Children from six years up want a robot companion that seems to come alive when they give it water. We need a remote-controlled humanoid toy robot with an illuminated face, a voice and a water tank that the child fills. It must walk with visibly swinging legs, glide, turn on the spot and dance, turn its head and swing its arms. Its head must also tilt, its arms spread and its elbows and fingers bend, and all of them must hold their poses. It lives on indoor floors and tables, and gets splashed at every filling.

The buyer is an importer that supplies retail chains and renegotiates its range every year. It wants new colours each season from the same tooling, and it repairs returned robots itself with a cross-head screwdriver.

The maker is a toy works with plastics moulding, spraying, printing and assembly lines. Around it are suppliers of castings, stampings, turned parts, wire goods, rubber, textiles, motors, cells, circuit boards and packaging.

| Need | Target or limit |
|---|---|
| Yearly volume | 120,000 |
| Standing height, any head position | 378 mm ± 10 mm |
| Mass without water | 700 g at most |
| Supply | rechargeable, 3.7 V |
| Charging from a 5 V USB lead | 5 h at most |
| Mixed play on one charge | 30 min at least |
| Speed on a smooth floor | 0.2 m/s at least |
| Powered head turn | 160° at least |
| Powered arm swing | 100° at least |
| Water to the level mark | 100 ml at least |
| Balance | stands with the tank full or empty |
| Misuse | forcing or holding any powered part by hand does no damage |
| Splashes at filling | no loss of function |
| Safety | EN 71-1 and EN IEC 62115, age 6+ |

# The design

**What the robot has to carry**

With about 115 g of water the robot weighs about 0.9 kg, so 9 N. I double that for a stamp on one leg: 18 N. A raised arm of 55 g with its centre about 70 mm out needs 0.055 × 9.81 × 0.07 = 0.04 N·m. A child's hand gives far more than any small motor, so powered limbs must yield.

**Who moves what**

| Choice | Options | Outcome |
|---|---|---|
| Walking | Driven hips | At a 15° stride the foot is 22 mm from under the hip: 9 N × 0.022 m = 0.20 N·m, over twice what a small gearbox gives. Lost |
| | Stiff legs on wheels | Glides, but the legs don't swing. Lost |
| | Driven feet that swing passive legs | Two motors walk, glide and turn. **Chosen** |
| Tilt, arm spread, elbows | Five more motors | 5 × 17 g in motors alone, on a tight mass. Lost |
| | Friction pivots set by hand | **Chosen** |
| Tank | Inside the chest | Takes the room of drives, board and cell, and leaks onto them. Lost |
| | On the back | Visible and easy to fill. **Chosen** |

That leaves five motors: two feet, two shoulders and the neck.

**Legs that follow the feet**

Pulsing the feet in turn walks; driving both glides; opposite directions turn. Free hips would let the trunk lurch back and forth over the feet, so two 18-tooth gears and two 14-tooth idlers, module 0.8, make one thigh go back as the other goes forward. With the feet held and a 6 N push on the head, the leg links keep the trunk upright and the gears keep it from shifting, which it would do by 86 mm per radian of thigh swing. Each hip then takes 6 × 0.086 / 2 = 0.26 N·m, or 36 N at 7.2 mm radius. Over 10.8 mm of idler tooth that is 36 / (10.8 × 0.8 × 0.3) ≈ 14 MPa, against about 65 MPa where acetal yields.

A link in each thigh lets the shin swing only a quarter as far as the thigh. A second link in the shin keeps the sole level.

**Standing with a full tank**

The tank's centre lies 46 mm behind the trunk's seam. The heel rollers stand 49 mm behind it, so water alone can't tip a standing robot backward. The driven tyres are 10 mm ahead of the seam. The toe roller rides 0.3 mm clear, so the tyres keep their load, and it lands when the robot rocks forward.

**One gearbox, two ratios**

All five drives share one case and lid round a 130-size motor, with four spur stages of module 0.5.

| Axis | Ratio | Needed | Available |
|---|---|---|---|
| Shoulder | 256:1 | 0.04 N·m | 0.09 N·m at the current limit |
| Neck | 256:1 | bearing friction | 0.09 N·m |
| Foot | 67:1 | 0.8 N for both feet on a 5° slope | 0.031 N·m rated / 14 mm = 2.2 N each |

The foot's first stage is 22 to 23 teeth. At 80 % of 13,000 rpm the 28 mm tyre runs at 155 rpm, or 0.23 m/s.

**Letting a child win**

Each slow drive ends in a toothed clutch under a 13.4 N spring, 15.6 N as the teeth ride over. With 52° flanks at 5.3 mm radius and greased friction of about 6°, 15.6 × 0.0053 × tan 58° = 0.13 N·m. The disc's keys add some; I set 0.15 N·m. The last gear stage then sees 0.15 / 0.009 = 17 N. Its 4.1 mm face carries that at about 27 MPa; the other stages' 1.7 mm would reach 65 MPa, acetal's yield point.

The feet have no clutch. Their drivers stop at 0.61 A, so a stalled motor warms by 0.61² × 1.95 Ω = 0.7 W, and the controller rests a held foot. If a child presses 20 N on a foot and drags it, 12 N of friction at 14 mm gives 0.17 N·m, about 30 MPa at the last pinion.

Hand-set pivots squeeze an 8 × 2 mm O-ring to 1.6 mm. Holding an arm level takes about 0.04 / (0.7 × 0.005) ≈ 11 N of squeeze. The fingers have a rubber pad on their axle.

**Pieces and how they are made**

At 120,000 a year moulding suits nearly everything. Each main link is two half shells, parted so that most bores and pivots need no slides.

| Family | Material | Process | What it asks |
|---|---|---|---|
| Body shells, sole | ABS | injection moulding | 1.6 mm walls (1.3 mm in the sole), 2° draft on the shells, 3° where steel shuts on steel |
| Leg links, keys, ears, crown, light mask | ABS, black | injection moulding | true lands in the links' eyes |
| Silver and blue trim, hand | ABS | injection moulding, spraying | bare pegs and seats |
| Face window, muzzle dome, lenses | PC | injection moulding | flanges that seat from behind |
| Tank, filler neck, probe cap | clear blue ABS | injection moulding | step joint for cement |
| Filler cap | PP | injection moulding | thread strips off its core |
| Gearbox cases, clutch discs | PA6 | injection moulding | motor hooks formed through windows |
| Gears, wheels, rollers, clutch hubs and dogs | acetal | injection moulding | gates on free faces |
| Tyres | TPE | injection moulding | stretched over the rim |
| Axles | C10C steel | cut and pointed wire, knurled, zinc | 2 mm diameter |
| Electrodes | stainless 304 | cold heading | potted heads |
| Clutch springs | spring steel | coiling | closed ends |
| Three boards | FR4 | etched and assembled by a board supplier | the main board's sockets face the open front or its edges |

Motors, cell, speaker, switches, pins, seals and 64 tapping screws are bought.

**Keeping water where it belongs**

The tank's halves are cemented and drawn together by three screws. A one-piece neck covers the split spout, so no seam crosses the cap's O-ring. An upstand round the neck bore and a drain slot behind it lead spilt water away. Two electrodes only tell the controller that water is there.

**Power and leads**

A 600 mAh cell feeds everything. All motors at their limits take 2 × 0.61 + 3 × 0.43 = 2.5 A, or 2.9 A with sound and lights. That is only 3 % under the 3 A fuse, which is resettable and holds less when warm: its rating in the closed trunk has to be worked out before release. Two 1 mm wires run down each leg; an 11 × 5 mm slot in the thigh passes their plug. The face loom runs through the hollow neck, whose stops keep a hand from winding it up.

**Assembly and repair**

1. Build the gearboxes, then close each foot, thigh and shin.
2. Close the pelvis round its timed gears and screw on the legs.
3. Build the arms and the head with its neck.
4. Lay cell, pelvis, neck and arms in the back shell, fit the main board and plug up from the front.
5. Plug in the chest's single loom, close the chest, then screw on the tank.

Four screws free the tank except for its lead, six more the chest and another four the main board, which lies in front of the neck and shoulder drives. A foot drive needs the leg taken apart. The cell is glued in but has a plug.

**Check against the brief**

| Target | Verdict |
|---|---|
| 120,000 a year | The processes suit it, but the output isn't shown: mould cavities, cycle times and line time for 64 screws a robot have to be worked out |
| Height 378 ± 10 mm | Met: about 371 to 383 mm through the tilt |
| 700 g dry | **Missed**: about 786 g, 12 % over. Five drives and double-shell limbs are the price. The body shells must get thinner walls to lose the 86 g; how thin they can go has to be worked out and drop-tested, as it costs stiffness, and any grams left over are a question for the buyer |
| 3.7 V supply | Met |
| Remote control | Open: the chest has a receiver window, but the handset isn't in the model yet and must be designed |
| Charge in 5 h | 0.6 Ah / 0.15 A = 4 h; the final taper is to be tested |
| 30 min play | 0.6 Ah / (2 × 0.5 A at rated torque + an assumed 0.1 A for the boards) = 33 min with both feet driving all the time; to be tested |
| 0.2 m/s | 0.23 m/s by calculation; to be tested, since the drivers' voltage drop and a low cell take up much of the margin |
| Head turn 160° | Met: 180° |
| Arm swing 100° | Met: 120° |
| 100 ml | About 61 × 24 × 88 mm less a tenth for posts and bevels = 115 ml; to be measured |
| Balance | Met standing: the rollers reach from 48 mm ahead of the seam to 49 mm behind it, and the centres of head, trunk and full tank lie between; walking with a full tank to be tested |
| Poses held | To be tested |
| Forced limb, held foot | To be tested; dry clutch teeth slip later than greased ones |
| Splashes | To be tested: only the tank is sealed |
| EN 71-1, EN IEC 62115 | To be tested; the loose filler cap is a small part, acceptable only because of the age limit. A younger child in the home could still choke on it, so the pack, which isn't in the model yet, must carry the printed warning that the robot is not for children under three, because of small parts |
| Season's colours | Met: trim is separate and sprayed |
| Screwdriver repair | Met where drives and boards are swapped whole, the face board with its soldered loom, speaker and crown; the cemented tank is replaced whole too. Not met for the glued cell and the neck's glued home switch, which need screwed or clipped holders |

Other trade-offs: the head can't look lower than 8° above level, where the chin is an estimated 0.75 mm from the shoulders. Play in the neck and tilt bearings may use that up; add up the tolerances before the moulds are cut, and raise the lower stop if they do. Apart from the neck's home switch and the arms' stops, moves are timed, so they drift.

Open points, not yet in the model that follows:

- Lighter body shells: hold up release until the robot weighs 700 g or the buyer agrees to more.
- The remote control's handset.
- Screwed or clipped holders for the cell and the home switch.
- The pack with its printed warning.

design.py (build123d, millimetres) builds the pieces and their assembly, and ends with product, the parts list, where each made piece names the folder of its shop programs. Its other words: bodies: what moves as one, the first standing still; joins: how the copies of a body hold; joints: a tree, each at 0 in the pose drawn; stops: copies that meet at the end of a range; loops: pins that close a linkage; couples: gears, screws, belts and cables; followers: pushed along until they touch; rolls: how it runs on the floor; cables: drawn only; order: each copy with the way it comes from, and how far; show: about six seconds of the product at work; along: threaded on before the wire is fixed; yearly: how many are made in a year; spec: the ratings, loads, sizes and flows of such a product; drives: what moves each axis; tools: tool points with their payload. Part 1 of 4:

FILE: design.py
"""Walking toy robot with an LED face and a water tank: moulded half shells round five spur gearboxes.

Each link is drawn in a frame of its own: XY is the parting plane of its two halves and Z the pull of their moulds.
side = 1 is the outer half of a limb or the front half of the trunk, side = -1 the other one. Limbs are drawn as left ones.
"""
import functools
import math

from build123d import *


def lean(degrees):
    return math.tan(math.radians(degrees))


def pair(value):
    return value if isinstance(value, tuple) else (value, value)


def polar(r, degrees, at=(0, 0)):
    return (at[0] + r * math.cos(math.radians(degrees)), at[1] + r * math.sin(math.radians(degrees)))


def plus(a, b):
    return (a[0] + b[0], a[1] + b[1])


def both(half):
    """A symmetric outline from its half at x > 0."""
    return [*half, *((-p[0], *p[1:]) for p in reversed(half) if p[0])]


def rect(x0, y0, x1, y1):
    return [(x0, y0), (x1, y0), (x1, y1), (x0, y1)]


# ---- Moulding
WALL = 1.6
DRAFT = 2  # shells
TAPER = 0.7  # ribs, bosses, pins and bores
SHUT_OFF = 3  # edges of windows, notches and open ends, where cavity and core shut on each other
COVE, RIB_COVE = WALL / 2, WALL / 4  # inside radii between walls, and at ribs and bosses
RIB = 1.2
PLAY = 0.25  # running clearance
SMOOTH = 99  # an ease that runs from one corner into the next

# ---- Axes, from the floor and the trunk's seam
NECK_Y = -1
TILT_Y, TILT_Z = 2.5, 320
SHOULDER_X, SHOULDER_Z, SHOULDER_LEAN = 57, 276.5, 17  # the spread pivot; the swing axis rises outward through it
ELBOW = (-1.5, -47)
WRIST = (0, -46)
KNUCKLE = (0, -30.5)
LEG_X, HIP_Y, HIP_Z = 38, 2, 180
KNEE = (-4.3, -66)
ANKLE = (14.5, -74.15)

PAN, TILT, STRIDE, CURL = 90, 32, 4, 84
SWING = {1: 8, -1: -4}  # 1 is the robot's left
SPREAD = {1: 16, -1: 6}
BEND = {1: 30, -1: -12}
PAN_RANGE, TILT_RANGE, SWING_RANGE, SPREAD_RANGE, BEND_RANGE, FINGER_RANGE = (-90, 90), (8, 48), (-30, 90), (0, 75), (-14, 90), (0, 106)  # at its lower stop the chin clears both shoulders

# ---- Skins. A row: height (front, rear), front, rear, depth of side 1 and of side -1, bevel along and in depth, ease
HEAD_SEAM = -33  # ahead of the tilt axis
HEAD = [(40, -34, 34, 7, 29.5, 4, 3, 0), (36, -37, 37, 15.5, 30.5, 4.5, 3.5, 3), (29, -37.5, 37.5, 17.5, 30.5, 4.5, 3.5, 2.5),
        (15, -37.5, 37.5, 17.5, 15.5, 4.5, 3.5, 6), (-18, -37.5, 37.5, 17.5, 12, 4.5, 3.5, 4), (-25, -32, 32, 15.5, 7.5, 4, 3, 0)]
HEAD_CROWN = 5  # bow of the face
HOOD = [(46, -7, 7, 3, 3, 3, 1.5, 0), (43, -13, 13, 10, 4, 5, 2.5, SMOOTH), (36.5, -17.5, 17.5, 16.5, 4, 7, 3, 0)]
BARREL_R, BARREL_HALF = 16, 23
NECK_R, NECK_FOOT, NECK_STEP = 16, -25.5, 3.5  # the collar under the barrel, and the step in its rear half
LUG_HALF, LUG_R = 10, 10.5
CHEST_SEAM = [(18.3, 289.5), (27, 294), (35.5, 293), (48, 252), (43.3, 226), (21, 221), (10.5, 234.5)]  # x and height, from the neck round to the stomach
CHEST_EASE = (3, 2, 2, 3, 3, 1.5, 1.5)
CHEST_FRONT = [(19.5, 12, 10, 17, 17, 31, 33.5),  # depth of the flank at each corner, then rings of x, height and depth
               [(12, 283, 27), (24, 286.5, 20.5), (29, 284, 20), (38, 256, 28.5), (30, 244, 32), (17, 238.5, 36), (9, 240, 36.7)],
               [(8, 272, 35.5), (15, 272, 33.5), (19, 270, 33), (25, 256, 36), (21, 248, 37), (13, 244, 37.9), (6, 244, 38)],
               [(4, 258, 38.2), (7, 257.5, 38.2), (9, 256.5, 38.2), (11, 253, 38.2), (10, 250, 38.2), (7, 248.5, 38.2), (3, 248, 38.2)]]
CHEST_BACK = [(21, 19, 14, 15, 12, 17, 19), [(14, 285, 25), (25, 287, 25), (30, 285, 25), (36, 252, 25), (33, 232, 25), (22, 227, 25), (9, 238, 25)]]
BELLY = [(246, -41.5, 41.5, 33, 20, 24, 14, 0), (224, -40.5, 40.5, 30, 19.5, 20, 14, 4), (211, -34, 34, 26, 18, 16, 11, 2), (207.5, -32.5, 32.5, 25, 17.5, 14, 10, 1),
         (204.5, -35, 35, 26.5, 21, 14, 9, 1), (197, -35, 35, 26.5, 21, 14, 9, 0)]
APRON = [(203, -23.5, 23.5, 25.5, 26, 9, 5, 0), (187, -23.5, 23.5, 25.5, 26, 9, 5, 4), (174, -23.5, 23.5, 21, 23.5, 12, 6, 4), (166, -13, 13, 14.5, 17, 5, 3, 0)]
APRON_EDGE, APRON_EDGE_R = both([(20.6, 204), (20.6, 186.6), (12.6, 172.6), (7.5, 170)]), (0, 8, 5, 5, 5, 5, 8, 0)  # where the rear apron lies on the pelvis it ends in a land of 0.6, not a feather
PLINTH = [(288, -25, 25, 32, 32, 2, 2, 0), (281, -33, 33, 32, 32, 2, 2, 3), (246, -36, 36, 32, 32, 2, 2, 6), (213, -28, 28, 32, 32, 2, 2, 3), (187.5, -19, 19, 32, 32, 2, 2, 0)]
COLLAR = [(299, -27.5, 27.5, 29, 29, 13, 15, 0), (286, -28.5, 28.5, 29.5, 29.5, 13, 15, 0)]
TANK_Y = 44
TANK = [(299, -26, 26, 12, 12, 2.5, 2.5, 0), (288, -36, 36, 12, 16.5, 8, 4, 3), (247, -37.5, 37.5, 12, 16.5, 9, 4, 8), (213, -30, 30, 12, 16, 7, 4, 2),
        (206, -22, 22, 12, 12.5, 4, 3, 2), (188, -18.5, 18.5, 12, 11.5, 4, 3, 0)]
FILLER_TOP, FILLER_CAP_D = 316, 27.4
TANK_POD = [(20.5, 281), (27, 285), (33.5, 279), (34, 256), (29, 250), (20.5, 253)]  # the ribbed bulge on each side of its back
STUB, STUB_TURN, STUB_LONG, STUB_CAP_D = (-24, 221), 130, 29, 22  # root, degrees from upright, length to the cap's top
CAP = [((21.3, 20.5), -15.4, 6, 13, 13, (2.5, 5), (3, 4), 0), ((17, 15), -15.4, 18.5, 18.2, 18.2, (2.5, 7), (2.5, 6), 2.5), ((0, -4), -15.4, 21, 23.5, 23.5, (2.5, 8.5), (2.5, 7), 6),
       ((-16, -12), -15.4, 12, 21, 21, (2.5, 6), (2.5, 5), 2), ((-20.5, -16.5), -15.4, 3, 16, 16, (2.5, 4), (2.5, 3), 0)]
ARM_HEAD = [(10.4, -9.5, 9.5, 4.5, 4, 2.5, 2.2, 0), (7, -9.6, 9.6, 13, 10, 3, 2.5, SMOOTH), (-6, -9.6, 9.6, 14, 10.5, 3, 2.5, SMOOTH), (-15, -9.6, 9.6, 10.5, 9.5, 3, 2.5, 2), (-29, -9.6, 9.6, 10, 9, 3, 2.5, 0)]
BICEPS = [(-23.5, -11, 11.5, 11.5, 11, 3, 3, 0), ((-31, -27), -17, 14.5, 14.2, 13.7, 4, 4, 1.5), (-39, -11.5, 15, 14, 13.5, 4, 4, 1.5), ((-43, -46), -9, 13.5, 13, 12.5, 3, 3, 0)]
ELBOW_R, ELBOW_HALF, TONGUE_HALF = 11, 15.5, 7
FOREARM = [((-12, -3), -7, 15.5, 12, 12, 3, 3, 0), ((-16.5, -10), -14.5, 17, 14, 14, 4, 4, 2), ((-25, -22), -17, 16.5, 15, 15, 4, 4, 2), (WRIST[1], -13, 12, 11, 10.5, 3, 3, 0)]
ELBOW_HEEL = [(-6.5, 0), (-6.5, -17), (11, -17), (14, -3), (6, 0)]  # the tongue's root; its heel stops the straightened elbow
ELBOW_STOP = [(9, -45.5), (15, -45.5), (15, -32), (13.5, -32)]  # a gusset behind the upper arm's lip, on which that heel lands
CANNON = [(10.5, -12.8), (13, -16.5), (15.5, -18), (16.7, -22), (18, -34), (17.8, -49), (17.2, -49.6), (15.7, -61), (13.5, -63), (13.7, -65), (19.6, -79), (20.5, -80), (20.5, -84)]  # radius, height
HAND = [(-0.3, -11.5, 11.5, 10, 12, 3, 2.5, 0), (-8.5, -14, 14, 12.5, 14, 3, 2.5, 2.5), (-16, -15.3, 15.3, 13, 6.5, 3, 2.5, 2.5), (-26, -14.8, 14.8, 7.5, 5, 3, 2.2, 2), (-34.7, -14.8, 14.8, 3.8, 3.8, 2.4, 1.5, 0)]
FINGERS = [(-6.2, -16.8, 16.8, 5, 3.2, 2.5, 1.5, 0), (-10.5, -16.8, 16.8, 5.8, 3.2, 2.5, 1.5, 2), (-17.5, -15.3, 15.3, 4.8, 3.2, 2.5, 1.5, 2), (-22, -12.5, 12.5, 3.2, 3, 2.5, 1.2, 0)]
THIGH = [((15.3, 13), -7, 10, 6, 11.5, 3, 2.5, 0), ((11, 9), -16, 19.5, 9, 13.5, 4, 3, 4), (-16, -26, 21, 12.5, 13.5, 4.5, 3, 1.5), (-22, -28, 20, 13.3, 20, 4.5, 3.5, 1.5),
         (-35, -31, 18, 15, 20.5, 4.5, 3.5, 2), (-40, -32, 17, 15.7, 22.5, 4.5, 3.5, 2), ((-59, -52), -34, 13, 18.5, 22.5, 4.5, 3.5, 2), ((-64, -57), -32, 8.5, 17, 20.5, 4, 3, 0)]
KNEE_R, KNEE_IN, KNEE_OUT = 13, 14.5, (22.5, 25.5)  # the shin's ears: radius, inner face, outer face on side 1 and -1
SHIN = [((-3.6, -4), -24, 16, 17, 19.5, 4, 3, 0), ((-10, -12), -29.5, 24, 19.5, 22.5, 5, 4, 1.5), ((-30, -28), -21, 35, 21, 24, 5.5, 4, SMOOTH), ((-48, -50), -18, 43, 24.5, 26.5, (6, 8), 5, SMOOTH),
        ((-62, -66), -18, 43.5, 25.5, 27, (6, 8), 5, 2), ((-67, -70.5), -15, 41, 24, 25.5, 5, 4, 0)]
POUCH = [((1, 11), 8, 26.5, 13, 14, (2.5, 3), 3, 0), ((-4, 1), 7.5, 28.5, 14, 14.3, (2.5, 4), 3.5, 4), ((-14, -13), 7, 24, 13, 14, (2.5, 3), 3, 0)]
ANKLE_R, ANKLE_IN, ANKLE_OUT = 17, 20, (26.5, 31)
FOOT = [((2.3, -1), -45, 34, 23, 21.5, 6, 6, 0), ((-4, -5), -61, 37, 26.5, 25, (10, 7), (10, 7), 3), (-18, -70, 43, 30.5, 28.5, (13, 8), (13, 8), 7),
        (-32, -70, 46, 31.5, 29, (13, 8), (13, 8), 4), (-38.3, -68.5, 45.5, 30.8, 28.6, (13, 8), (13, 8), 0)]
ANKLE_TONGUE = [(12.5, -14, 22.5, 19.6, 19.6, 3, 3, 0), (-4, -27, 24, 19.6, 19.6, 3, 3, 0)]

# ---- Trim, as outlines seen along the pull
WINDOW, WINDOW_R = rect(-30.5, -14.8, 30.5, 22.8), (7, 7, 0.8, 0.8)
MIC_HOLE = (0, -20.3)
BROW, BROW_R = [(-15, 38.5), (15, 38.5), (12.5, 35.5), (0, 30.5), (-12.5, 35.5)], (0, 0, 4, 24, 4)  # the oval that blends the hood into the face
THROAT = both([(25, 297), (24, 290), (19.5, 285), (11.5, 283)])  # the dish in front of the neck
EAR_Z, EAR_OUT, EAR_SIZE = 14.3, 41.3, (18, 10)
CROWN = [(-14, 0.3), (14, 0.3), (15, 11), (8, 23), (-8, 23), (-15, 11)]  # x and distance behind the seam
STRIP = both([(11, 282.5), (8, 260.5), (10, 257), (8.3, 254), (8.3, 250), (10, 246.5), (6.2, 241.5), (6.2, 238.5), (10.3, 237.5), (10.3, 227.5), (11, 224), (6.5, 213.5), (4.5, 201)])
STRIP_RISE = [(284, 27.6), (275, 34.4), (266, 37.8), (253, 39.6), (240, 39.2), (237, 37.6), (227, 36.4), (213.5, 33.6), (210, 31.2), (200, 29.9)]  # height, depth of its face
STRIP_T = 1.5
SEAT_CORE = both([(8.3, 235.5), (8.3, 227.5), (8.9, 224), (4.7, 213.8)])  # the strip's seat is cored out here
MODE_KEY, POWER_KEY, BOSS, RECEIVER = (0, 266), (0, 222), (0, 252.6), (0, 233.5)
LAMPS, LAMP_D = [(-13.5, 252.6), (13.5, 252.6)], 5.8
RIB_ACCENT = [(19.5, 215), (23.5, 220.8), (43, 225.2), (43, 213), (26, 212.3)]
BUCKLE, BUCKLE_FACE = both([(7, 211), (16, 210), (22.5, 194.5), (16, 193), (15, 184.5)]), 28.4
BELT_ACCENT = both([(4, 194.5), (6, 196.8), (11, 196.8), (14, 191.8), (11, 186.5)])
PANEL, PANEL_R = [(-12.4, 15), (-1, 14.8), (11.8, 12.2), (14, -3), (1, -10.8), (-12.4, -13.8)], (1, 30, 1.5, 1.5, 30, 1)
HAND_PLATE, HAND_LOBE = both([(19.5, -1.5), (19.5, -16.5), (12, -16.5), (11, -21), (7.5, -25.5)]), [(-1.5, 1), (-16, 1), (-13, -4), (-8.5, -10), (-3, -10)]
THIGH_PLATE, PLATE_PEGS = [(-8, 10.5), (13, 9), (13.5, -18), (8.5, -50), (-22, -50), (-19, -18)], [(-8, -22), (2, -40)]
INSTEP = (-45, -33.9, 11, 13.5)  # front, rear, half width, top
THUMB = [(-12.2, -4.2), (-17.5, -7), (-19.5, -17), (-16.2, -24.6), (-8, -26), (-7.5, -21.7), (-12, -19.5), (-13.2, -15.5), (-12.2, -12.5)]  # depth, height
THUMB_AT, THUMB_WIDE = -6.2, 8
STRIP_PEGS, BELT_PEGS, RIB_PEGS = [(0, 276), (0, 242.5), (0, 206)], [(8, 191.5), (-8, 191.5)], [(25, 216.8)]
PANEL_PEGS, HAND_PEGS = [(-6.5, 9), (-6.5, -7)], [(-6.5, -12), (7.5, -12)]

# ---- Screws (pan-head tapping screws): thread, length, head's well, floor under the head
BIG, SMALL = (2.6, 8, 5.3, 1.6), (2.2, 6.5, 4.6, 1.5)
PEG_D, GLUE_GAP, GRIP = 2.4, 0.1, 0.08  # trim is cemented on pegs; pinions, axle gears and wheels are pressed on knurled steel, to depth in a jig, and GRIP is taken over its crests
RING_BORE, RING_CORD, RING_GAP, RING_SEAT = 8, 2, 1.6, 12.4  # friction pivots: an O-ring squeezed by a fifth between two flat seats of that diameter
CUP, CUP_PLAY, WIDE_CUP_PLAY = 0.8, 0.1, 0.3  # a screw's boss stands this deep in the other half's tube; its room there, and in large shells, whose bosses stray further

# ---- Gearbox, the same for feet, shoulders and neck
MOTOR_D, MOTOR_FLATS, MOTOR_LONG, MOTOR_SHAFT, MOTOR_TAB = 20.1, 15.1, 25, 9, 6.6  # size 130
PIN_D, RUNNING = 2, 0.08
MODULE, PINION, WHEEL, SHIFT, BACKLASH = 0.5, 9, 36, 0.35, 0.07  # four stages of 4 : 1
FAST_PINION, FAST_WHEEL = 22, 23  # the first stage in a foot, which gives 67 : 1
CENTRES = MODULE * (PINION + WHEEL) / 2
MIDDLE, MOTOR_AT = (0, -CENTRES), (0, -2 * CENTRES)
BOX_HALF, BOX_END, BOX_WALL, BOX_FLOOR, BOX_TOP = 11.2, -31.2, 1.2, -11, 3.6
BOX = rect(-BOX_HALF, BOX_END, BOX_HALF, BOX_HALF)
BOX_CORNERS = rect(2.1 - BOX_HALF, BOX_END + 2.1, BOX_HALF - 2.1, BOX_HALF - 2.1)
LAYER, FIRST_LAYER, FACE, CLUSTER = 2.3, -9, 1.7, 4.4  # from wheel to wheel; width of a wheel, which leaves room for the gate's stub on the next, and of wheel and pinion
GATE_R, GATE_ROOM = 5.5, 0.15  # a large cluster gear is gated outside the rib that it rests on; a pinion stands this much further from the motor's nose, for its stub
LAST_FACE, LEAD_IN = 4.1, 0.3  # width of the last stage; chamfer of the bores that are pressed
SOCKET_DEEP = 8
HOOK_WIDE, HOOK_R, HOOK_BARB, HOOK_PLAY = 3.8, 9.1, 2, 0.15  # two hooks snap over the motor's end: their width at the tip, the barbs' inner radius and length, and the motor's end play
SHAFT_D, SHAFT_SQUARE, JOURNAL_D = 5.4, 4, 6.4
HUB_AT, HUB_D, HUB_LONG, HUB_FLANGE, HUB_FLATS, HUB_LIP, HUB_FLOOR = BOX_TOP + 0.3, 18, 11.2, 25, 18.6, 1.3, 1.5
DOG_D, DOG_T, DOG_TEETH, DOG_TOOTH, DOG_RING = 14.3, 2.4, 24, 0.6, (4.2, 6.4)
DISC_D, DISC_T, HUB_KEYS, HUB_KEY = 15, 1.2, (30, 150, 270), (6.8, 1.6)  # the disc slides on three keys in the hub: their angles, inner radius and width
SPRING = dict(wire=0.7, outer=7.6, active_coils=2, free_length=8, fitted_length=4.4)  # 13.4 N, and 15.6 N on the ridges' crests
DISC_AT = HUB_FLOOR + SPRING["fitted_length"]
SHAFT_LONG = DISC_AT + DISC_T + DOG_T
STOP_R, STOP_ARC, STOP_END = 11.7, 40, -19.6  # the shoulder's stop lug: outer radius, degrees, end along the swing axis
SHOULDER_FLANGE, NECK_FLANGE = -12, 288.6  # where each hub ends
SHOULDER_LID, NECK_LID = (flange - HUB_LONG - HUB_AT + BOX_TOP for flange in (SHOULDER_FLANGE, NECK_FLANGE))  # the gearbox's outer face
GEAR_PIN, CROSS_PIN, WASHER_T = 14, 32, 0.5  # lengths of the steel pins; the clutch's washer
CLUTCH_SLIP, JOINT_SPEED, WIRE_D = 0.15, 90, 1  # N m, more than the motor gives, so that only a hand slips it; degrees a second, as the controller pulses the motors
MOTOR_RPM, MOTOR_RATED, MOTOR_STALL, STAGE_EFFICIENCY = 13000, 0.0007, 0.0037, 0.9
IDLE_AMPS, STALL_AMPS = 0.17, 1.9
TRIP_VOLTS, FOOT_SHUNT, JOINT_SHUNT = 0.2, 0.33, 0.47  # the drivers chop at this voltage over their shunts (ohms): 0.61 A in a foot, 0.43 A in a shoulder or the neck

# ---- Legs, inside
HIP_PIN, KNEE_PIN = (14.3, 0), (19.5, 0)  # the thigh link, from the hip and the knee: the shin swings a quarter as far as the thigh
TONGUE_PIN, HEEL_PIN = (-6.2, -4.4), (19, 8)  # the shin link, from the knee and the ankle: the sole stays level
HIP_SWING, LINK_PIN_D, LINK_HALF, HIP_POST_D, ANKLE_PIN_D = 15, 5, 4.3, 7, 7.4
SHIN_PIN_D, SHIN_POST_D, PIN_SOCKET = 3.2, 5.4, 2.6  # the links' lower pins stand in a socket of the other half
LINK_PLAY, PIVOT_PLAY = 0.1, 0.15  # the links keep the body upright: their eyes bear without draft, and hip, knee and ankle taper with their bores
HIP_MODULE, HIP_TEETH, IDLER_TEETH, HIP_PLAY, IDLER_SKEW = 0.8, 18, 14, 0.04, 8  # the pair of idlers is swung back by that many degrees
HIP_FACE, HIP_SHAFT_D, HIP_HEX, HIP_MEET = (6.2, 17.2), 9, 7.5, -1.5
HIP_NOSE, HIP_DOWEL = (7, 0.11), (3, 30)  # the gears' noses meet in the middle, on one steel dowel
HIP_GATE = 4.9  # each is gated on a spur of its nose, at that radius; the two spurs point opposite ways
PLATE_TUBE, HIP_FLOOR = 7.6, 1.3  # the hip screw holds the thigh's plate by a tube; each has a floor under the head
HIP_CLOCK = IDLER_SKEW - 90 / HIP_TEETH  # the thighs' hexagons are turned by this, so that one gear serves both sides
IDLER_SPAN, IDLER_PIN_END = (-17.2, 5.4), 21.4
PELVIS_HALF, PELVIS_SWEEP = 24, 26.3  # half its width; the radius that the thighs keep clear
PELVIS, PELVIS_R = [(-12.2, 18.5), (-12.2, -24.7), (11.2, -24.7), (19.3, -4), (19.3, 18.5)], (2, 5, 5, 6, 2)
PELVIS_SCREWS, PELVIS_MEET = [(-4.9, 11.6), (12, 11.6)], 14
PELVIS_SPIGOT, SPIGOT_D, SPIGOT_IN = 190.8, 5, 3  # the trunk stands on the pelvis by two webs; a spigot of each half keeps it there
LEG_WIRE, WIRE_NOTCH, WIRE_SLOT = (2.7, 8.9), (4, 12), (11, 5)  # an open notch in the pelvis (width, and its inner end); the slot in the thigh passes the lead's plug
THIGH_SCREWS, SHIN_SCREWS, FOOT_SCREWS = [((-12, -36), -11), ((0, -17), -4.5)], [((0, 0), 13.5), ((-9.6, -46.8), 14)], [((-58, -18), 11), ((31, -10), 11)]  # place, and depth at which the halves meet
SHIN_PEG = (29, -35)
AXLE, TYRE_R, RIM_R, WHEEL_IN, WHEEL_WIDE = (-22, -26), 14, 11.6, 17.6, 5.5
AXLE_HALF, AXLE_BOSS = 26.3, WHEEL_IN + WHEEL_WIDE + 0.2  # its ends run in a boss of each foot half, close beside the wheels
WHEEL_NOSE = 0.6 - (HUB_AT - BOX_TOP)  # the outer wheel is pressed on until this meets the axle gear
ROLLERS, ROLLER_D, ROLLER_HALF = [(-60, -33.7), (37, -34)], 12, 7  # the toe roller rides 0.3 clear: the tyres always carry weight, and it lands before the toe's rim
SOLE_Z, SOLE_T, SOLE_RIM, SOLE_HALF, SOLE_RIBS = -38.7, 1.3, -34, 24.5, (-39, -2, 25)

# ---- Trunk and head, inside
TORSO_SCREWS = [((x * k, z), meet) for x, z, meet in ((26, 285.5, 9), (30.5, 226, 14), (19.6, 206.5, 15)) for k in (1, -1)]
TANK_SCREWS = [(x * k, z) for x, z in ((25, 258), (20, 217)) for k in (1, -1)]
TANK_TIES = [(22, 289.5), (-22, 289.5), (0, 274)]  # screws from the tank's rear half into its front half
HEAD_SCREWS, HEAD_MEET = [(x * k, z) for x, z in ((29.4, 31.7), (29.4, -18.2)) for k in (1, -1)], 6.5
NECK_JOURNAL, NECK_UNDER, TORSO_TOP = 14.3, -34.3, 289.5
COLLAR_SEAT, UPSTAND_R, SCUPPER = 291.3, 17.8, rect(-18.3, TORSO_TOP - 0.3, 18.3, 291.4)  # an upstand keeps spilt water from the neck's bore; a slot drains the collar behind it
COLLAR_KEY = (16.4, 1.3)  # reach, half width
CAM_FOOT, CAM_HALF = 281.1, 5  # the neck's cam works the home switch and meets the stops
CAM_STEP, CAM_REACH = 283.6, 13.3  # above the switch's plunger its flanks stand square, this far out
NECK_STOP = (11, 17, 281.7, CAM_STEP + WALL)  # each stop is an angle of two ribs, outside the loom's way: its inner and outer edge, foot and top
BOARD_T = 1.6
MAIN_BOARD = both([(16, 266.5), (20.3, 261), (20.3, 251), (25, 249), (25, 211)])  # it stands on four posts of the back, over the gearboxes, and is plugged up before the chest goes on
MAIN_AT, MAIN_SCREWS = 13.5, both([(16.5, 257), (21.5, 226.5)])
# Its sockets: place, and the way out. Those at the sides stand upright; those at the top and bottom edges lie flat, with their mouths on the edge
PLUGS = {"left arm": (21, 242, 0), "right arm": (-21, 242, 0), "neck": (21, 234.2, 0), "probe": (-21, 234.2, 0),
         **{name: (x, MAIN_BOARD[4][1], -1) for name, x in (("right foot", -11.6), ("charge", -4.4), ("cell", 3.7), ("left foot", 11.7))},
         **{name: (x, MAIN_BOARD[0][1], 1) for name, x in (("home", -11), ("face", -1.9), ("keys", 9.2))}}
KEY_PADS, FACE_PADS, SPEAKER_PADS, MIC_AT, MASK_PEGS = (11.3, 259.5), (0, -1.5), (0, 27.5), (0, -18), [(23.6, 0), (-23.6, 0)]
KEY_BOARD, KEY_AT, KEY_SCREWS = rect(-15.8, 217.8, 15.8, 272), 24.6, [(11, 243), (-11, 266)]
KEY_LOOP = [(3.5, 272), (-3, 265), (-4, 236), (2, 229), (7.5, 236), (9.5, 253)]  # the only lead to the chest has this slack, so that the chest can lie beside the back
FACE_BOARD, FACE_AT, FACE_SCREWS = rect(-25.5, -22.6, 25.5, 30.5), 9.9, [(21.5, 27.3), (-21.5, 27.3), (20, -19.3), (-20, -19.3)]
FACE_LEDS = [polar(5.5, 45 * k + 22.5, (x, 10)) for x in (-15, 15) for k in range(8)] + [(4.4 * k - 15.4, -8 + round((k - 3.5) ** 2 / 3, 1)) for k in range(8)]
MASK, MASK_DEEP = rect(-31.5, -12, 31.5, 23.5), 3.1
LOOM_SLOT = rect(-5.7, -8.5, 5.7, -4.5)  # the face's loom leaves the lug under its pivot; its plug passes here
TACT = (6, 3.5, 4.7, 1)  # tactile switch: square, case, and the height and travel that are left with the key pressing it by 0.3
CELL, CELL_Z, CELL_AT = (30, 41.5, 5.6), 215, -30.4
JACK_Z, JACK_SIZE, JACK_FACE = 216.5, (7.6, 5.4, 5.4), -34.2
JACK_BACKING = 5  # the socket's cradle runs on this far behind it, and takes the plug's push
LEAD_Z, LEAD_D, LEAD_BLOCK, LEAD_BLOCK_X = 201.3, 4, (9, 4.8, 2.5), -33.1
SWITCH_SIZE, SWITCH_Z, SWITCH_Y, SWITCH_TRAVEL, SWITCH_OFFSET = (13.3, 6.5, 5.3), 279.6, NECK_Y + NECK_JOURNAL + 1, 2.1, 1.5  # the cam presses it by 1.35; it makes at 0.8
KEY_SEAT, LAMP_SEAT, BOSS_SEAT, RECEIVER_SEAT = 33, 35.4, 37.6, 35  # the flanges of keys and lenses bear here from inside
EAR_IN, CROWN_UNDER, SPEAKER_AT = HEAD[2][2] - WALL - 0.3, HEAD[0][0] - WALL - 1.1, (0, 12.8)

# ---- Arms and tank, inside
ARM_HALF = ARM_HEAD[1][2] + 0.2  # over the two seats of the spread pivot
CAP_PEG, CAP_POST_D, CAP_PEG_LONG = (-9, 15.3), 4.6, 2.5  # a shoulder's halves are located by a short peg between two posts, clear of the arm's head
FOREARM_SCREW, CANNON_SCREW, HAND_SCREW = ((2, -33), 4), ((0, -56), 6), ((2.2, -12), 3.5)  # place, and depth at which the halves meet
KNUCKLE_D, PAD_D, PAD_T, PAD_AT = 3.6, 5, 1.5, plus(KNUCKLE, (6, 0.7))
PAD_SEAT = KNUCKLE_D / 2 + PAD_T - 0.25  # the rubber pad is squeezed onto the fingers' axle
FINGER_STOPS = (-10, -4.5, 1.5, 10)  # ribs in the palm
WRIST_NECK, WRIST_FLANGE = rect(-6, -2, 6, 3), rect(-8.6, 2.05, 8.6, 3.7)
FILLER_D, STUB_D, SPOUT_WALL = 18, 18.5, 1.8  # both spouts are split by the seam: the filler neck and the probe cap are cemented over them, each in one piece
SPOUTS = [((0, 0), 0, TANK[0][0] - 5, TANK[0][0] + 7, FILLER_D), (STUB, STUB_TURN, -2, STUB_LONG - 2.2, STUB_D)]  # root, turn, from, to, diameter
TANK_SEAM, TANK_SEAM_R = both([(row[2], row[0]) for row in TANK]), (0, 8, 62, 6, 6, 0)
SEAM_LAND, SEAM_LIP, TANK_POST = 0.8, (0.85, 1.55, 1), 7.9  # a step joint: the outer land; the lip's faces from outside, and its height. The screws' posts lap as far
SEAL_BORE, NECK_FOOT_T = 18, 1.8  # the filler cap screws down onto the neck's foot, and squeezes its O-ring on the rim by a fifth
NECK_RIM = FILLER_TOP - WALL - RING_GAP
THREAD_PITCH, THREAD_FROM, THREAD_TURNS = 3, 304.5, 2
NECK_THREAD, CAP_THREAD = (11.1, 11.9, 1.8, 0.9), (12.05, 11.45, 1.4, 0.7)  # radius and width at the root and at the crest; the soft cap strips off its core
ELECTRODE_WELL, WELL_D, BLOCK_SUNK = 8, 10.8, 4.5  # the lead's second block is potted in the probe cap, above the electrodes' heads
ELECTRODE, ELECTRODES = (1.5, 14, 2.8, 0.8), [(-2, 0), (2, 0)]  # shank, length, head, head's height


# ======== Shapes ========
def strip(a, b, wide):
    """The outline of a bar from a to b."""
    a, b = Vector(a), Vector(b)
    n = (b - a).normalized().cross(Vector(0, 0, wide / 2))
    return [(p.X, p.Y) for p in (a + n, b + n, b - n, a - n)]


def mitres(outline):
    """For each corner, its shift when all edges move inward by 1, and whether it is convex."""
    p = [Vector(*q[:2]) for q in outline]
    hand = math.copysign(1, sum(a.cross(b).Z for a, b in zip(p, p[1:] + p[:1])))
    n = [Vector(0, 0, hand).cross((b - a).normalized()) for a, b in zip(p, p[1:] + p[:1])]
    return [((a + b) / (1 + a.dot(b)), a.cross(b).Z * hand > 0) for a, b in zip(n[-1:] + n, n)]


def shrunk(outline, by):
    return [(p[0] + m.X * by, p[1] + m.Y * by) for p, (m, _) in zip(outline, mitres(outline))]


def contour(outline, r, z, by=0):
    """The outline at height z with its corners rounded by r (one radius, or one for each), moved inward."""
    p, ends = [Vector(*q, z) for q in shrunk(outline, by)], []
    for k, (_, convex) in enumerate(mitres(outline)):
        a, b = (p[k - 1] - p[k]).normalized(), (p[(k + 1) % len(p)] - p[k]).normalized()
        radius, half = r[k] if isinstance(r, (list, tuple)) else r, math.acos(a.dot(b)) / 2
        radius = radius and max(radius - (by if convex else -by), 0.2)
        ends.append((p[k] + a * radius / math.tan(half), radius and p[k] + (a + b).normalized() * radius * (1 / math.sin(half) - 1), p[k] + b * radius / math.tan(half)))
    edges = []
    for corner, following in zip(ends, ends[1:] + ends[:1]):
        edges += [Edge.make_three_point_arc(*corner)] if isinstance(corner[1], Vector) else []
        edges.append(Edge.make_line(corner[2], following[0]))
    return Wire(edges)


def slab(outline, z0, z1, r=0, draft=TAPER):
    """A drafted extrusion: the outline holds at z0 and narrows toward z1."""
    return Solid.make_loft([contour(outline, r, z0), contour(outline, r, z1, abs(z1 - z0) * lean(draft))], ruled=True)


def rib(a, b, z0, z1, thick=RIB):
    """A rib from a to b whose tip is at z0; it thickens toward its root at z1."""
    return slab(strip(a, b, thick), z0, z1, draft=-TAPER)


def notch(outline, z0, z1, r=0):
    """A slab that cuts an opening: its sides lean as shut-offs, and at z1 it is as wide as a plain one."""
    return slab(shrunk(outline, abs(z1 - z0) * (lean(TAPER) - lean(SHUT_OFF))), z0, z1, r, SHUT_OFF)


def leaning(tool, outline, side):
    """A core that comes out through a wall ends on a shut-off's slope, at that outline."""
    return solid(tool & slab(outline, 0, side * 30, draft=SHUT_OFF))


def coved(shape, *ways, r=COVE):
    """A room or recess with a radius round its flat end, each way. Its rim in the parting plane stays."""
    ends = [shape.faces().sort_by(Axis((0, 0, 0), way))[-1] for way in ways]
    return shape.fillet(r, [edge for end in ends for edge in end.edges() if abs(edge.center().Z) > 0.01])


def blended(first, more, mode=Mode.SUBTRACT):
    """A room less what stands in it, or a skin with what grows out of it, with a radius at the roots."""
    joined = solid(first.cut(*more) if mode == Mode.SUBTRACT else first.fuse(*more))
    return joined.fillet(RIB_COVE, [edge for edge in new_edges(first, *more, combined=joined) if abs(edge.center().Z) > 0.01])


def post(at, d, z0, z1, draft=TAPER):
    """A round boss, pin or hole: d holds at z0 and narrows toward z1."""
    base, high = Plane((*at, z0), x_dir=(0.8, 0.6, 0), z_dir=(0, 0, z1 - z0)), abs(z1 - z0)
    return Solid.make_cone(d / 2, d / 2 - high * lean(draft), high, base) if draft else Solid.make_cylinder(d / 2, high, base)


def rod(a, b, d):
    a, b = Vector(a), Vector(b)
    return Solid.make_cylinder(d / 2, (b - a).length, Plane(a, z_dir=b - a))


def spun(profile, at=(0, 0), side=1):
    """A profile of (radius, height) revolved about Z; its ends are closed to the axis."""
    points = [(0, profile[0][1]), *profile, (0, profile[-1][1])]
    points = [(0.8 * r, 0.6 * r, side * z) for k, (r, z) in enumerate(points) if not k or (r, z) != points[k - 1]]
    return Pos(*at) * Solid.revolve(Face(Wire.make_polygon(points)), 360, Axis.Z)


def peg(at, z0, z1, d=PEG_D):
    """A plain peg whose tip, at z1 below z0, has a lead-in."""
    return spun([(d / 2, z0), (d / 2, z1 + 0.3), (d / 2 - 0.3, z1)], at)


def lying(profile, side, at=(0, 0), turn=0):
    """Half of a body of revolution whose axis lies in the parting plane, along Y turned by turn. Its ends are slight cones, for draft."""
    way = math.copysign(lean(4), profile[-1][1] - profile[0][1])
    points = [(0, profile[0][1] - way * profile[0][0]), *profile, (0, profile[-1][1] + way * profile[-1][0])]
    return Pos(*at) * Rot(Z=turn) * Solid.revolve(Face(Wire.make_polygon(points)), 180, Axis((0, 0, 0), (0, -side, 0)))


def eased(points, eases, closed=False):
    """A polygon with eased corners, as the control points of straight and curved stretches."""
    count, cuts, out = len(points), [], []
    legs = [(k, (k + 1) % count) for k in range(count - (not closed))]
    for i, j in legs:
        run = points[j] - points[i]
        a, b = (min(eases[k] / run.length, 0.42) for k in (i, j))
        a, b = (0.5, 0.5) if eases[i] == eases[j] == SMOOTH else (1 - b, b) if eases[i] == SMOOTH else (a, 1 - a) if eases[j] == SMOOTH else (a, b)
        cuts.append([points[i] + run * a, points[j] - run * b])
    for i, j in legs:
        out += [[cuts[i - 1][1], points[i], cuts[i][0]]] * bool(eases[i]) + [cuts[i]] * (SMOOTH not in (eases[i], eases[j]))
    return out


def inward(rings, wall, closed, past):
    """The rings of a cage moved inward by the wall; an end with a past runs out by that much."""
    count, middle = len(rings[0]), sum((p for ring in rings for p in ring), Vector()) / (len(rings) * len(rings[0]))
    quads = {(i, j): (rings[i][j], rings[i][(j + 1) % count], rings[i + 1][(j + 1) % count], rings[i + 1][j]) for i in range(len(rings) - 1) for j in range(count - (not closed))}
    area = {key: (c - a).cross(d - b) for key, (a, b, c, d) in quads.items()}
    hand = math.copysign(1, sum(area[key].dot(middle - quads[key][0]) for key in quads))
    out = []
    for i, ring in enumerate(rings):
        planes = []
        if i in (0, len(rings) - 1):
            n = sum((a.cross(b) for a, b in zip(ring, ring[1:] + ring[:1])), Vector()).normalized()
            planes = [(n * math.copysign(1, n.dot(middle - ring[0])), wall if past[i > 0] is None else -past[i > 0], 1e8)]
        out.append([])
        for j, p in enumerate(ring):
            near = [area[key].normalized() * hand for key in ((i - 1, (j - 1) % count), (i - 1, j), (i, (j - 1) % count), (i, j)) if key in area]
            terms = planes + [(n, wall, 40 if abs(n.Z) < 0.1 else 1) for n in near] + [(Vector(e), 0, 0.03) for e in ((1, 0, 0), (0, 1, 0), (0, 0, 1))]
            a, b, c = (sum((n * (w * tuple(n)[k]) for n, _, w in terms), Vector()) for k in range(3))
            goal = sum((n * (w * d) for n, d, w in terms), Vector())
            if not closed and j in (0, count - 1):  # the rim stays in the parting plane
                a, b, c, goal = Vector(a.X, a.Y), Vector(b.X, b.Y), Vector(0, 0, 1), Vector(goal.X, goal.Y)
            shift = Vector(goal.dot(b.cross(c)), a.dot(goal.cross(c)), a.dot(b.cross(goal))) / a.dot(b.cross(c))
            out[-1].append(p + shift + sum((n * (d - n.dot(shift)) for n, d, _ in planes), Vector()) * (closed or 0 < j < count - 1))
    return out


def cage(rings, across, along, wall=0, closed=True, past=(None, None)):
    """A solid lofted through rings of corner points, flat at both ends, its edges eased across and along. Open rings start and end in the parting plane."""
    rings = [[Vector(p) for p in ring] for ring in rings]
    if wall:
        rings = inward(rings, wall, closed, past)
    if wall > 1:
        across, along = ([e if e > 2 else 0 for e in eases] for eases in (across, along))
    wire = lambda stretches: [Edge.make_line(*s) if len(s) == 2 else Edge.make_bezier(*s) for s in stretches]
    sections, faces = [eased(ring, across, closed) for ring in rings], []
    for stretch in zip(*sections):
        for net in zip(*(eased(column, along) for column in zip(*stretch))):
            a, b, c, d = net[0][0], net[0][-1], net[-1][-1], net[-1][0]
            flat = len(net) == len(net[0]) == 2 and abs((b - a).cross(d - a).normalized().dot(c - a)) < 1e-8
            faces.append(Face(Wire.make_polygon([a, b, c, d])) if flat else Face.make_bezier_surface([list(line) for line in net]))
    shut = [[] if closed else [[ring[0], ring[-1]]] for ring in (rings[0], rings[-1])]
    faces += [Face(Wire(wire(sections[0] + shut[0]))), Face(Wire(wire(sections[-1] + shut[1])))]
    if not closed:
        faces.append(Face(Wire(wire(eased([r[0] for r in rings], along) + eased([r[-1] for r in rings], along) + shut[0] + shut[1]))))
    return Solid(Shell(faces))


def limb(rows, side, wall=0, crown=0, ease=1.5, past=(None, None), rim=None):
    """One half of a faceted link, through its rows. With wall: the room inside it. rim: the row at an open end, which leans as a shut-off."""
    ends = [(Vector(r[1], pair(r[0])[0]), Vector(r[2], pair(r[0])[1])) for r in rows]
    outline = [e[0] for e in ends] + [e[1] for e in reversed(ends)]
    leans = [m * lean(DRAFT) for m, _ in mitres([tuple(p) for p in outline])]
    if rim is not None:  # its corners move back along the sides
        beside, across = rim + (1 if rim == 0 else -1), (ends[rim][1] - ends[rim][0]).normalized()
        for k, j in ((rim, beside), (-1 - rim, -1 - beside)):
            back = outline[j] - outline[k]
            leans[k] += back * (lean(SHUT_OFF) - lean(DRAFT)) / back.cross(across).length
    rings = []
    for k, (row, (front, rear)) in enumerate(zip(rows, ends)):
        deep, way = row[3 + (side < 0)], (rear - front).normalized()
        halves = [[p + m * h + way * u + Vector(0, 0, side * h) for u, h in ((0, 0), (0, deep - drop), (bevel, deep))]
                  for p, m, bevel, drop in zip((front, rear), (leans[k], leans[-1 - k]), (pair(row[5])[0], -pair(row[5])[1]), pair(row[6]))]
        top = [(halves[0][2] + halves[1][2]) / 2 + (leans[k] + leans[-1 - k]) * crown / 2 + Vector(0, 0, side * crown)] if crown else []
        rings.append(halves[0] + top + halves[1][::-1])
    if crown:  # the crowned ends stay flat
        for ring in (rings[0], rings[-1]):
            n = (ring[-1] - ring[0]).cross(ring[2] - ring[0]).normalized()
            ring[3] -= n * n.dot(ring[3] - ring[0])
    return cage(rings, [0, ease, ease, *[SMOOTH] * bool(crown), ease, ease, 0], [r[7] for r in rows], wall, False, past)


def pillow(outline, levels, ease, edge=0.6, wall=0):
    """A plate with bevelled edges. A level: how far the outline has moved in, and its height (a number or a function of x and y)."""
    rings = [[(*p, z(*p) if callable(z) else z) for p in shrunk(outline, by)] for by, z in levels]
    return cage(rings, ease if isinstance(ease, (list, tuple)) else [ease] * len(outline), [0, *[edge] * (len(levels) - 2), 0], wall, past=(0, None))


def one(first, *more):
    return first.fuse(*more) if more else first


def solid(shape):
    return Compound(shape) if isinstance(shape, list) else shape


def raised(skin, outline, side, proud=0.7, r=1, reach=45):
    """A panel that stands proud of a skin, within an outline."""
    return solid(skin(-proud) & slab(outline, side * reach, -side, r, -1))


def sunk(skin, outline, side, deep=0.5, r=0, reach=45):
    """What is taken off a skin for a shallow recess."""
    return solid(slab(outline, side * 4, side * reach, r, -TAPER) - skin(deep))


def depth(skin, at):
    """How far from the parting plane a skin lies at a place."""
    return max(abs(p.Z) for p, _ in skin.find_intersection_points(Axis((*at, 0), (0, 0, 1))))


def block(x0, y0, z0, x1, y1, z1):
    return Solid.make_box(abs(x1 - x0), abs(y1 - y0), abs(z1 - z0), Plane((min(x0, x1), min(y0, y1), min(z0, z1))))


def hexagon(across, at=(0, 0), turn=0):
    return [polar(across / math.sqrt(3), turn + 60 * k, at) for k in range(6)]


def flatted(d, flats, z0, z1, draft=TAPER):
    """A round with two flats that face along Y."""
    return post((0, 0), d, z0, z1, draft) & slab(rect(-d, -flats / 2, d, flats / 2), z0 - 0.1 * (z1 - z0), z1 + 0.1 * (z1 - z0), draft=draft)


def gear_outline(count, module, z, shift=0, more=0):
    """20 degree involute flanks, rounded roots and one tooth on +X, grown all round by more; small pinions have their tips shortened."""
    pitch, involute = count * module / 2, lambda a: math.tan(a) - a
    base, tip, foot = pitch * math.cos(math.radians(20)), pitch + module * (shift + (1 if count > 12 else 0.75)) + more, pitch + module * (shift - 1) + more
    half = lambda r: math.degrees((math.pi / 2 + 2 * shift * lean(20) - BACKLASH / module) / count + involute(math.radians(20)) - involute(math.acos(min(base / r, 1))) + more / base)
    low, edges = max(base, foot), []
    for k in range(count):
        at = lambda r, way, k=k: (*polar(r, 360 * k / count + way * half(r)), z)
        flank = lambda way: [at(r, way) for r in (low, (low + tip) / 2, tip)]
        root = (*polar(foot - 0.27 * module, 360 * (k + 0.5) / count), z)
        edges += [Edge.make_line(at(foot, -1), at(low, -1))] if low > foot else []
        edges += [Edge.make_three_point_arc(*flank(-1)), Edge.make_line(at(tip, -1), at(tip, 1)), Edge.make_three_point_arc(*flank(1)[::-1])]
        edges += [Edge.make_line(at(low, 1), at(foot, 1))] if low > foot else []
        edges.append(Edge.make_three_point_arc(at(foot, 1), root, at(foot, -1, k + 1)))
    return Wire(edges)


def teeth(count, module, z0, z1, shift=0):
    return Solid.extrude(Face(gear_outline(count, module, z0, shift)), (0, 0, z1 - z0))


def drafted_teeth(count, module, z0, z1):
    """Wide teeth narrow from z0 to z1, and are true in the middle; their mates narrow the other way."""
    more = abs(z1 - z0) * lean(TAPER) / 2
    return Solid.make_loft([gear_outline(count, module, z0, more=more), gear_outline(count, module, z1, more=-more)], ruled=True)


def press_bore(z0, z1):
    """A bore for a knurled steel shaft, from z0 up to z1, with a lead-in at both ends."""
    r = (PIN_D - GRIP) / 2
    return spun([(r + 0.2, z0 - 1), (r + 0.2, z0), (r, z0 + LEAD_IN), (r, z1 - LEAD_IN), (r + 0.2, z1), (r + 0.2, z1 + 1)])


def pressed(part, z0, z1):
    """Its core pins meet in the middle."""
    for cut, z in ((hollow, z0 - 2), (sink, z1 + 2)):
        cut(part, solid(press_bore(z0, z1) & block(-3, -3, z, 3, 3, (z0 + z1) / 2)))


# ======== Features. Each is noted with the half of the mould that forms it ========
def feature(part, formed_by, shapes):
    shapes = [s for shape in shapes for s in shape.solids()]
    if shapes:
        add(shapes, mode=Mode.ADD if formed_by == "melt" else Mode.SUBTRACT)
        part.features = [*getattr(part, "features", []), (formed_by, shapes)]


def grow(part, *shapes):
    """Add material."""
    feature(part, "melt", shapes)


def hollow(part, *shapes):
    """Cut from the hidden side."""
    feature(part, "core", shapes)

def sink(part, *shapes):
    """Cut from the side that shows."""
    feature(part, "cavity", shapes)


def shell(part, side, outside, room, keep=(), windows=(), rooted=()):
    """A half shell: the outside less its room, in which bosses and ribs stay standing, the rooted ones on a radius; they may reach past the parting plane.
    The steel in its windows butts on the core."""
    grow(part, one(*outside))
    sink(part, *windows)
    room = solid(one(*room).cut(*keep)) if keep else one(*room)
    hollow(part, blended(room, rooted) if rooted else room)
    past = [k for k in (*keep, *rooted) if min(side * k.bounding_box().min.Z, side * k.bounding_box().max.Z) < -0.01]
    grow(part, *(solid(k & block(-400, -400, 0, 400, 400, -side * 99)) for k in past))


def inlay(part, skin, outline, base, proud, r, pegs, draft=1.5):
    """A trim plate that lies on a skin, with pegs. The core under it stands out round it, unless its edges lean as shut-offs themselves."""
    grow(part, solid(slab(outline, base, 45, r, draft) & skin(-proud)))
    hollow(part, solid(slab(shrunk(outline, -1 if draft < SHUT_OFF else 0), base, 45, r, SHUT_OFF) & skin(-0.06)))
    grow(part, *(peg(at, depth(skin(0), at) + proud / 2, depth(skin(0), at) - 2.6) for at in pegs))


def peg_holes(skin, pegs):
    return [post(at, PEG_D + GLUE_GAP, depth(skin, at) + 2, depth(skin, at) - 3.5, 0) for at in pegs]


def done(part, side=1, parting=0):
    piece = part.part
    piece.features, piece.side, piece.parting, piece.slide = part.features, side, parting, getattr(part, "slide", None)
    return piece


def mirrored(piece, plane=Plane.XY):
    """The other hand of a piece."""
    other = mirror(piece, about=plane)
    other.original, other.plane = piece, plane
    return other


# A screwed joint: the half on side `head` has a tube with a well, the other a boss with a pilot hole; they meet at depth `meet`,
# where the boss stands in a cup at the tube's end, which locates the halves.
def boss(at, meet, side, head, screw=BIG, cup=CUP):
    return post(at, screw[2] + 2.2, meet - side * cup, side * 48, -TAPER) if side == head else post(at, 2 * screw[0] + 0.3, meet, side * 48, -TAPER)


def bore(part, at, meet, side, head, screw=BIG, deep=0, play=CUP_PLAY):
    d, long, well, floor = screw
    if side == head:
        sink(part, post(at, well, meet + side * floor, side * 60, -TAPER), post(at, d + 0.3, meet - side, meet + side * (floor + 1), 0))
        hollow(part, post(at, 2 * d + 0.3 + play, meet, meet - side * 0.9, -3))
    else:
        hollow(part, post(at, 0.8 * d + 0.04, meet - side, meet + side * (deep or long - floor + 0.8)))


def tube_d(back):
    """The diameter of a screw's tube, that far back from where it meets its boss."""
    return BIG[2] + 2.2 + 2 * (back + CUP) * lean(TAPER)


def pivot_meet(half):
    """A pivot's tube runs right through both walls of the part that it carries."""
    return half - CUP - 0.1


def pivot_bore(half, near):
    """The bore in that part's wall on the screw's side, or in the far one."""
    return tube_d(pivot_meet(half) + half if near else WALL - CUP) + PIVOT_PLAY


def pivot(at, half, side, head):
    """A friction pivot round a part of that half width: a collar for the O-ring on the screw's side, a ribbed shoulder on the other."""
    meet = -head * pivot_meet(half)
    if side == head:
        return [boss(at, meet, side, head), post(at, RING_SEAT, side * (half + RING_GAP), side * 48, -TAPER)]
    return [boss(at, meet, side, head), *(rib(polar(5.8, a, at), polar(-5.8, a, at), side * half, side * 48) for a in (45, 135))]


def stepped_bore(half, near, far):
    """Both bores of a pivot along X: from near, on the screw's side, to far."""
    return rod((near, 0, 0), (0, 0, 0), pivot_bore(half, True)) + rod((0, 0, 0), (far, 0, 0), pivot_bore(half, False))


# ======== Skins: wall = 0 gives the outside of a half, wall = WALL the room in it ========
@functools.cache
def head_skin(side, wall=0):
    return limb(HEAD, side, wall, HEAD_CROWN * (side > 0), 2)


def lug_skin(wall=0):
    """The head's lug runs back from the rear shell to the tilt axis, and ends round. Its sloping underside is the tilt's lower stop."""
    half, r, foot = LUG_HALF - wall, LUG_R - wall, -4
    heel = polar(r, 180 + TILT_RANGE[0], (0, HEAD_SEAM))
    with BuildPart() as lug:
        with BuildSketch(Plane.YZ):
            with BuildLine():
                ThreePointArc(heel, (0, HEAD_SEAM - r), (r, HEAD_SEAM))
                Polyline((r, HEAD_SEAM), (r + (foot - HEAD_SEAM) * lean(1), foot), (heel[0] - (foot - heel[1]) * lean(TILT_RANGE[0]), foot), heel)
            make_face()
        extrude(amount=half + 1, both=True)
        add(slab(rect(-half, -20, half, 20), HEAD_SEAM, 0, draft=-TAPER).fuse(slab(rect(-half, -20, half, 20), HEAD_SEAM, 2 * HEAD_SEAM)), mode=Mode.INTERSECT)
    return lug.part


def neck_skin(side, wall=0):
    r, half = BARREL_R - wall, BARREL_HALF - wall
    barrel = spun([(r + 0.3, 0), (r - 0.2, half - 2.2 + wall / 2), (r - 1, half - 0.9 + wall / 3), (r - 2.6, half)], side=side)
    return barrel + lying([(NECK_R - 0.6 - wall, -3), (NECK_R - 0.6 - wall, NECK_FOOT + wall + NECK_STEP * bool(wall))], side, (-TILT_Y, 0))


@functools.cache
def chest_skin(side, wall=0):
    flank, *rings = CHEST_FRONT if side > 0 else CHEST_BACK
    seam = both(CHEST_SEAM)
    top = [(x + m.X * h * lean(DRAFT), y + m.Y * h * lean(DRAFT), h) for (x, y), (m, _), h in zip(seam, mitres(seam), flank + flank[::-1])]
    rings = [[(x, y, side * h) for x, y, h in ring] for ring in ([(*p, 0) for p in seam], top, *map(both, rings))]
    return cage(rings, CHEST_EASE + CHEST_EASE[::-1], [0, 1.5, 1.5, SMOOTH, 0] if side > 0 else [0, 2, 0], wall, past=(0, None))


@functools.cache
def belly_skin(side, wall=0):
    return limb(BELLY, side, wall, ease=5)


@functools.cache
def apron_skin(side, wall=0):
    return limb(APRON, side, wall, ease=3)


@functools.cache
def tank_skin(side, wall=0):
    return limb(TANK, side, wall)


@functools.cache
def cap_skin(side, wall=0):
    return limb(CAP, side, wall, ease=2)


def upper_arm_skin(side, wall=0):
    return one(limb(ARM_HEAD, side, wall, ease=2), limb(BICEPS, side, wall))


@functools.cache
def forearm_skin(side, wall=0):
    return limb(FOREARM, side, wall, 1.2)


def cannon_skin(side, wall=0):
    return lying([(r - wall, z - wall * (k == 0)) for k, (r, z) in enumerate(CANNON)], side)


@functools.cache
def hand_skin(side, wall=0):
    return limb(HAND, side, wall)


@functools.cache
def thigh_skin(side, wall=0):
    return limb(THIGH, side, wall)


@functools.cache
def shin_skin(side, wall=0, past=(None, None)):
    return limb(SHIN, side, wall, 2, past=past, rim=len(SHIN) - 1)


@functools.cache
def foot_skin(side, wall=0, past=(None, None)):
    return limb(FOOT, side, wall, ease=6, past=past, rim=len(FOOT) - 1)


def ear(at, r, z0, z1, side, wall=0):
    """A round cap over a joint, with a bevelled rim."""
    return spun([(r - wall + 0.2, z0), (r - wall - 0.2, z1 - 2.2 - wall / 2), (r - 2.4 - wall / 2, z1 - wall)], at, side)


# ======== Gearbox. Z is the output axis, and the case parts at z = 0 ========
def motor_outline(z0, z1, more=0, draft=0):
    return Pos(*MOTOR_AT) * flatted(MOTOR_D + more, MOTOR_FLATS + more, z0, z1, draft)


def make_gearbox_case():
    floor, catch = BOX_FLOOR + 1.4, BOX_FLOOR - MOTOR_LONG - HOOK_PLAY
    tip = catch - HOOK_BARB
    with BuildPart() as part:
        keep = [post(at, 4, 0, BOX_FLOOR, -0.7) for at in BOX_CORNERS]
        keep += [post(MIDDLE, 4.2, FIRST_LAYER - 0.1, BOX_FLOOR, 0), rib((0, 2), (0, GATE_R - 1.2), FIRST_LAYER + LAYER - 0.1, BOX_FLOOR)]  # the first two gears rest on these
        shell(part, -1, [slab(BOX, 0, BOX_FLOOR, 2)], [slab(shrunk(BOX, BOX_WALL), 0, floor, 1)], keep)
        arms = Pos(*MOTOR_AT) * slab(rect(-MOTOR_D, -HOOK_WIDE / 2, MOTOR_D, HOOK_WIDE / 2), tip, 1, draft=-SHUT_OFF)
        grow(part, motor_outline(BOX_FLOOR + 0.5, tip - 1, 2.25, TAPER) & (arms + post(MOTOR_AT, 1.5 * MOTOR_D, 0, BOX_FLOOR - SOCKET_DEEP, 0)))  # the socket, and the hooks that run on from it
        grow(part, slab(rect(-2, MIDDLE[1] - 3.2, 2, MIDDLE[1] + 2), BOX_FLOOR + 0.5, BOX_FLOOR - 0.9, (0, 0, 1.5, 1.5)))  # closes the gear pin's socket
        sink(part, motor_outline(BOX_FLOOR, BOX_FLOOR - SOCKET_DEEP - 1, -0.1, -TAPER))
        barbs = spun([(HOOK_R - 0.3, BOX_FLOOR - SOCKET_DEEP - 0.5), (HOOK_R, catch - 0.4), (MOTOR_D / 2 + 0.2, tip - 0.1)], MOTOR_AT)
        sink(part, barbs)
        blades = [Pos(*MOTOR_AT) * slab(rect(k * (HOOK_R - 1.6), -HOOK_WIDE, k * BOX_HALF, HOOK_WIDE), catch, 0.5, draft=-SHUT_OFF) & arms for k in (1, -1)]
        hollow(part, *(blade & post(MOTOR_AT, MOTOR_D, catch - 1, 1, -0.55) for blade in blades))  # the core reaches the barbs through two windows, which the motor covers
        hollow(part, *(post(at, 0.8 * SMALL[0] + 0.04, 1, floor + 1) for at in BOX_CORNERS))
        hollow(part, *(post(at, d, floor + 1, BOX_FLOOR - 0.5, 0) for at, d in ((MOTOR_AT, 6.2), ((0, 0), PIN_D + RUNNING))), post(MIDDLE, PIN_D + RUNNING / 2, floor + 1, BOX_FLOOR, 0))
    return done(part, -1)


def make_gearbox_lid():
    with BuildPart() as part:
        shell(part, 1, [slab(BOX, 0, BOX_TOP, 2)], [slab(shrunk(BOX, BOX_WALL), 0, BOX_TOP - 1.4, 1)], [post(at, 6.2 - k % 2 * 2.2, 0, 5, -TAPER) for k, at in enumerate(BOX_CORNERS)])
        for x, y in BOX_CORNERS[::2]:  # the screw heads lie in open corners
            out = math.copysign(2, x), math.copysign(2, y)
            sink(part, slab(rect(x + out[0] - 4.3, y + out[1] - 4.3, x + out[0] + 4.3, y + out[1] + 4.3), SMALL[3], 5, 2.3, -1), post((x, y), SMALL[0] + 0.2, -1, 2, 0))
        grow(part, *(peg(at, 0.5, -2.5, 0.8 * SMALL[0] - 0.12) for at in BOX_CORNERS[1::2]))
        grow(part, post(MIDDLE, 4, BOX_TOP - 0.5, BOX_TOP + 0.4))
        hollow(part, post(MIDDLE, PIN_D + RUNNING / 2, 1, BOX_FLOOR + GEAR_PIN + 0.2, 0))
        sink(part, post((0, 0), JOURNAL_D + 0.1, 5, 1, 0))
    return done(part)


def pinion(count, shift, long):
    with BuildPart() as part:
        grow(part, teeth(count, MODULE, GATE_ROOM, long, shift))
        pressed(part, GATE_ROOM, long)
    return done(part, 1, GATE_ROOM)


def make_motor_pinion():
    return pinion(PINION, SHIFT, 3.6)


def make_fast_pinion():
    return pinion(FAST_PINION, 0, FACE + 0.3)


def cluster(count, shift, long=CLUSTER):
    with BuildPart() as part:
        grow(part, teeth(count, MODULE, 0, FACE, shift), teeth(PINION, MODULE, FACE - 0.5, long, SHIFT))
        hollow(part, post((0, 0), PIN_D + RUNNING, -1, long + 1, 0))
    return done(part)


def make_long_cluster_gear():
    """Its pinion is as wide as the last wheel."""
    return cluster(WHEEL, -SHIFT, LAYER + LAST_FACE)


def make_cluster_gear():
    return cluster(WHEEL, -SHIFT)


def make_fast_cluster_gear():
    return cluster(FAST_WHEEL, 0)


def last_gear(part):
    """The wide last wheel, cored out between hub and rim, with its journal."""
    low = FIRST_LAYER + 3 * LAYER
    grow(part, teeth(WHEEL, MODULE, low, low + LAST_FACE, -SHIFT), post((0, 0), JOURNAL_D, 1, HUB_AT, 0))
    hollow(part, solid(post((0, 0), 13.2, low - 0.1, low + LAST_FACE - 2, 1) - post((0, 0), 5.4, low - 1, low + LAST_FACE, -1)))
    return low


def square(z0, z1, more=0, draft=0):
    """The square on the output shaft, and in the dog."""
    return slab(rect(*(k * (SHAFT_SQUARE / 2 + more) for k in (-1, -1, 1, 1))), z0, z1, 0.7 + more, draft)


def make_output_gear():
    with BuildPart() as part:
        low = last_gear(part)
        shoulder = HUB_AT + SHAFT_LONG - DOG_T  # the screw clamps the dog against it
        grow(part, post((0, 0), SHAFT_D, HUB_AT - 0.5, shoulder, 0.5), square(shoulder - 0.5, shoulder + DOG_T))
        hollow(part, post((0, 0), PIN_D - 0.02, low - 1, BOX_TOP, 0))  # for a grooved pin
        sink(part, post((0, 0), 0.8 * SMALL[0], HUB_AT + SHAFT_LONG + 1, HUB_AT + SHAFT_LONG - 6.9, 0))
    return done(part, 1, low)


def make_axle_gear():
    with BuildPart() as part:
        low = last_gear(part)
        pressed(part, low, HUB_AT)
    return done(part, 1, low)
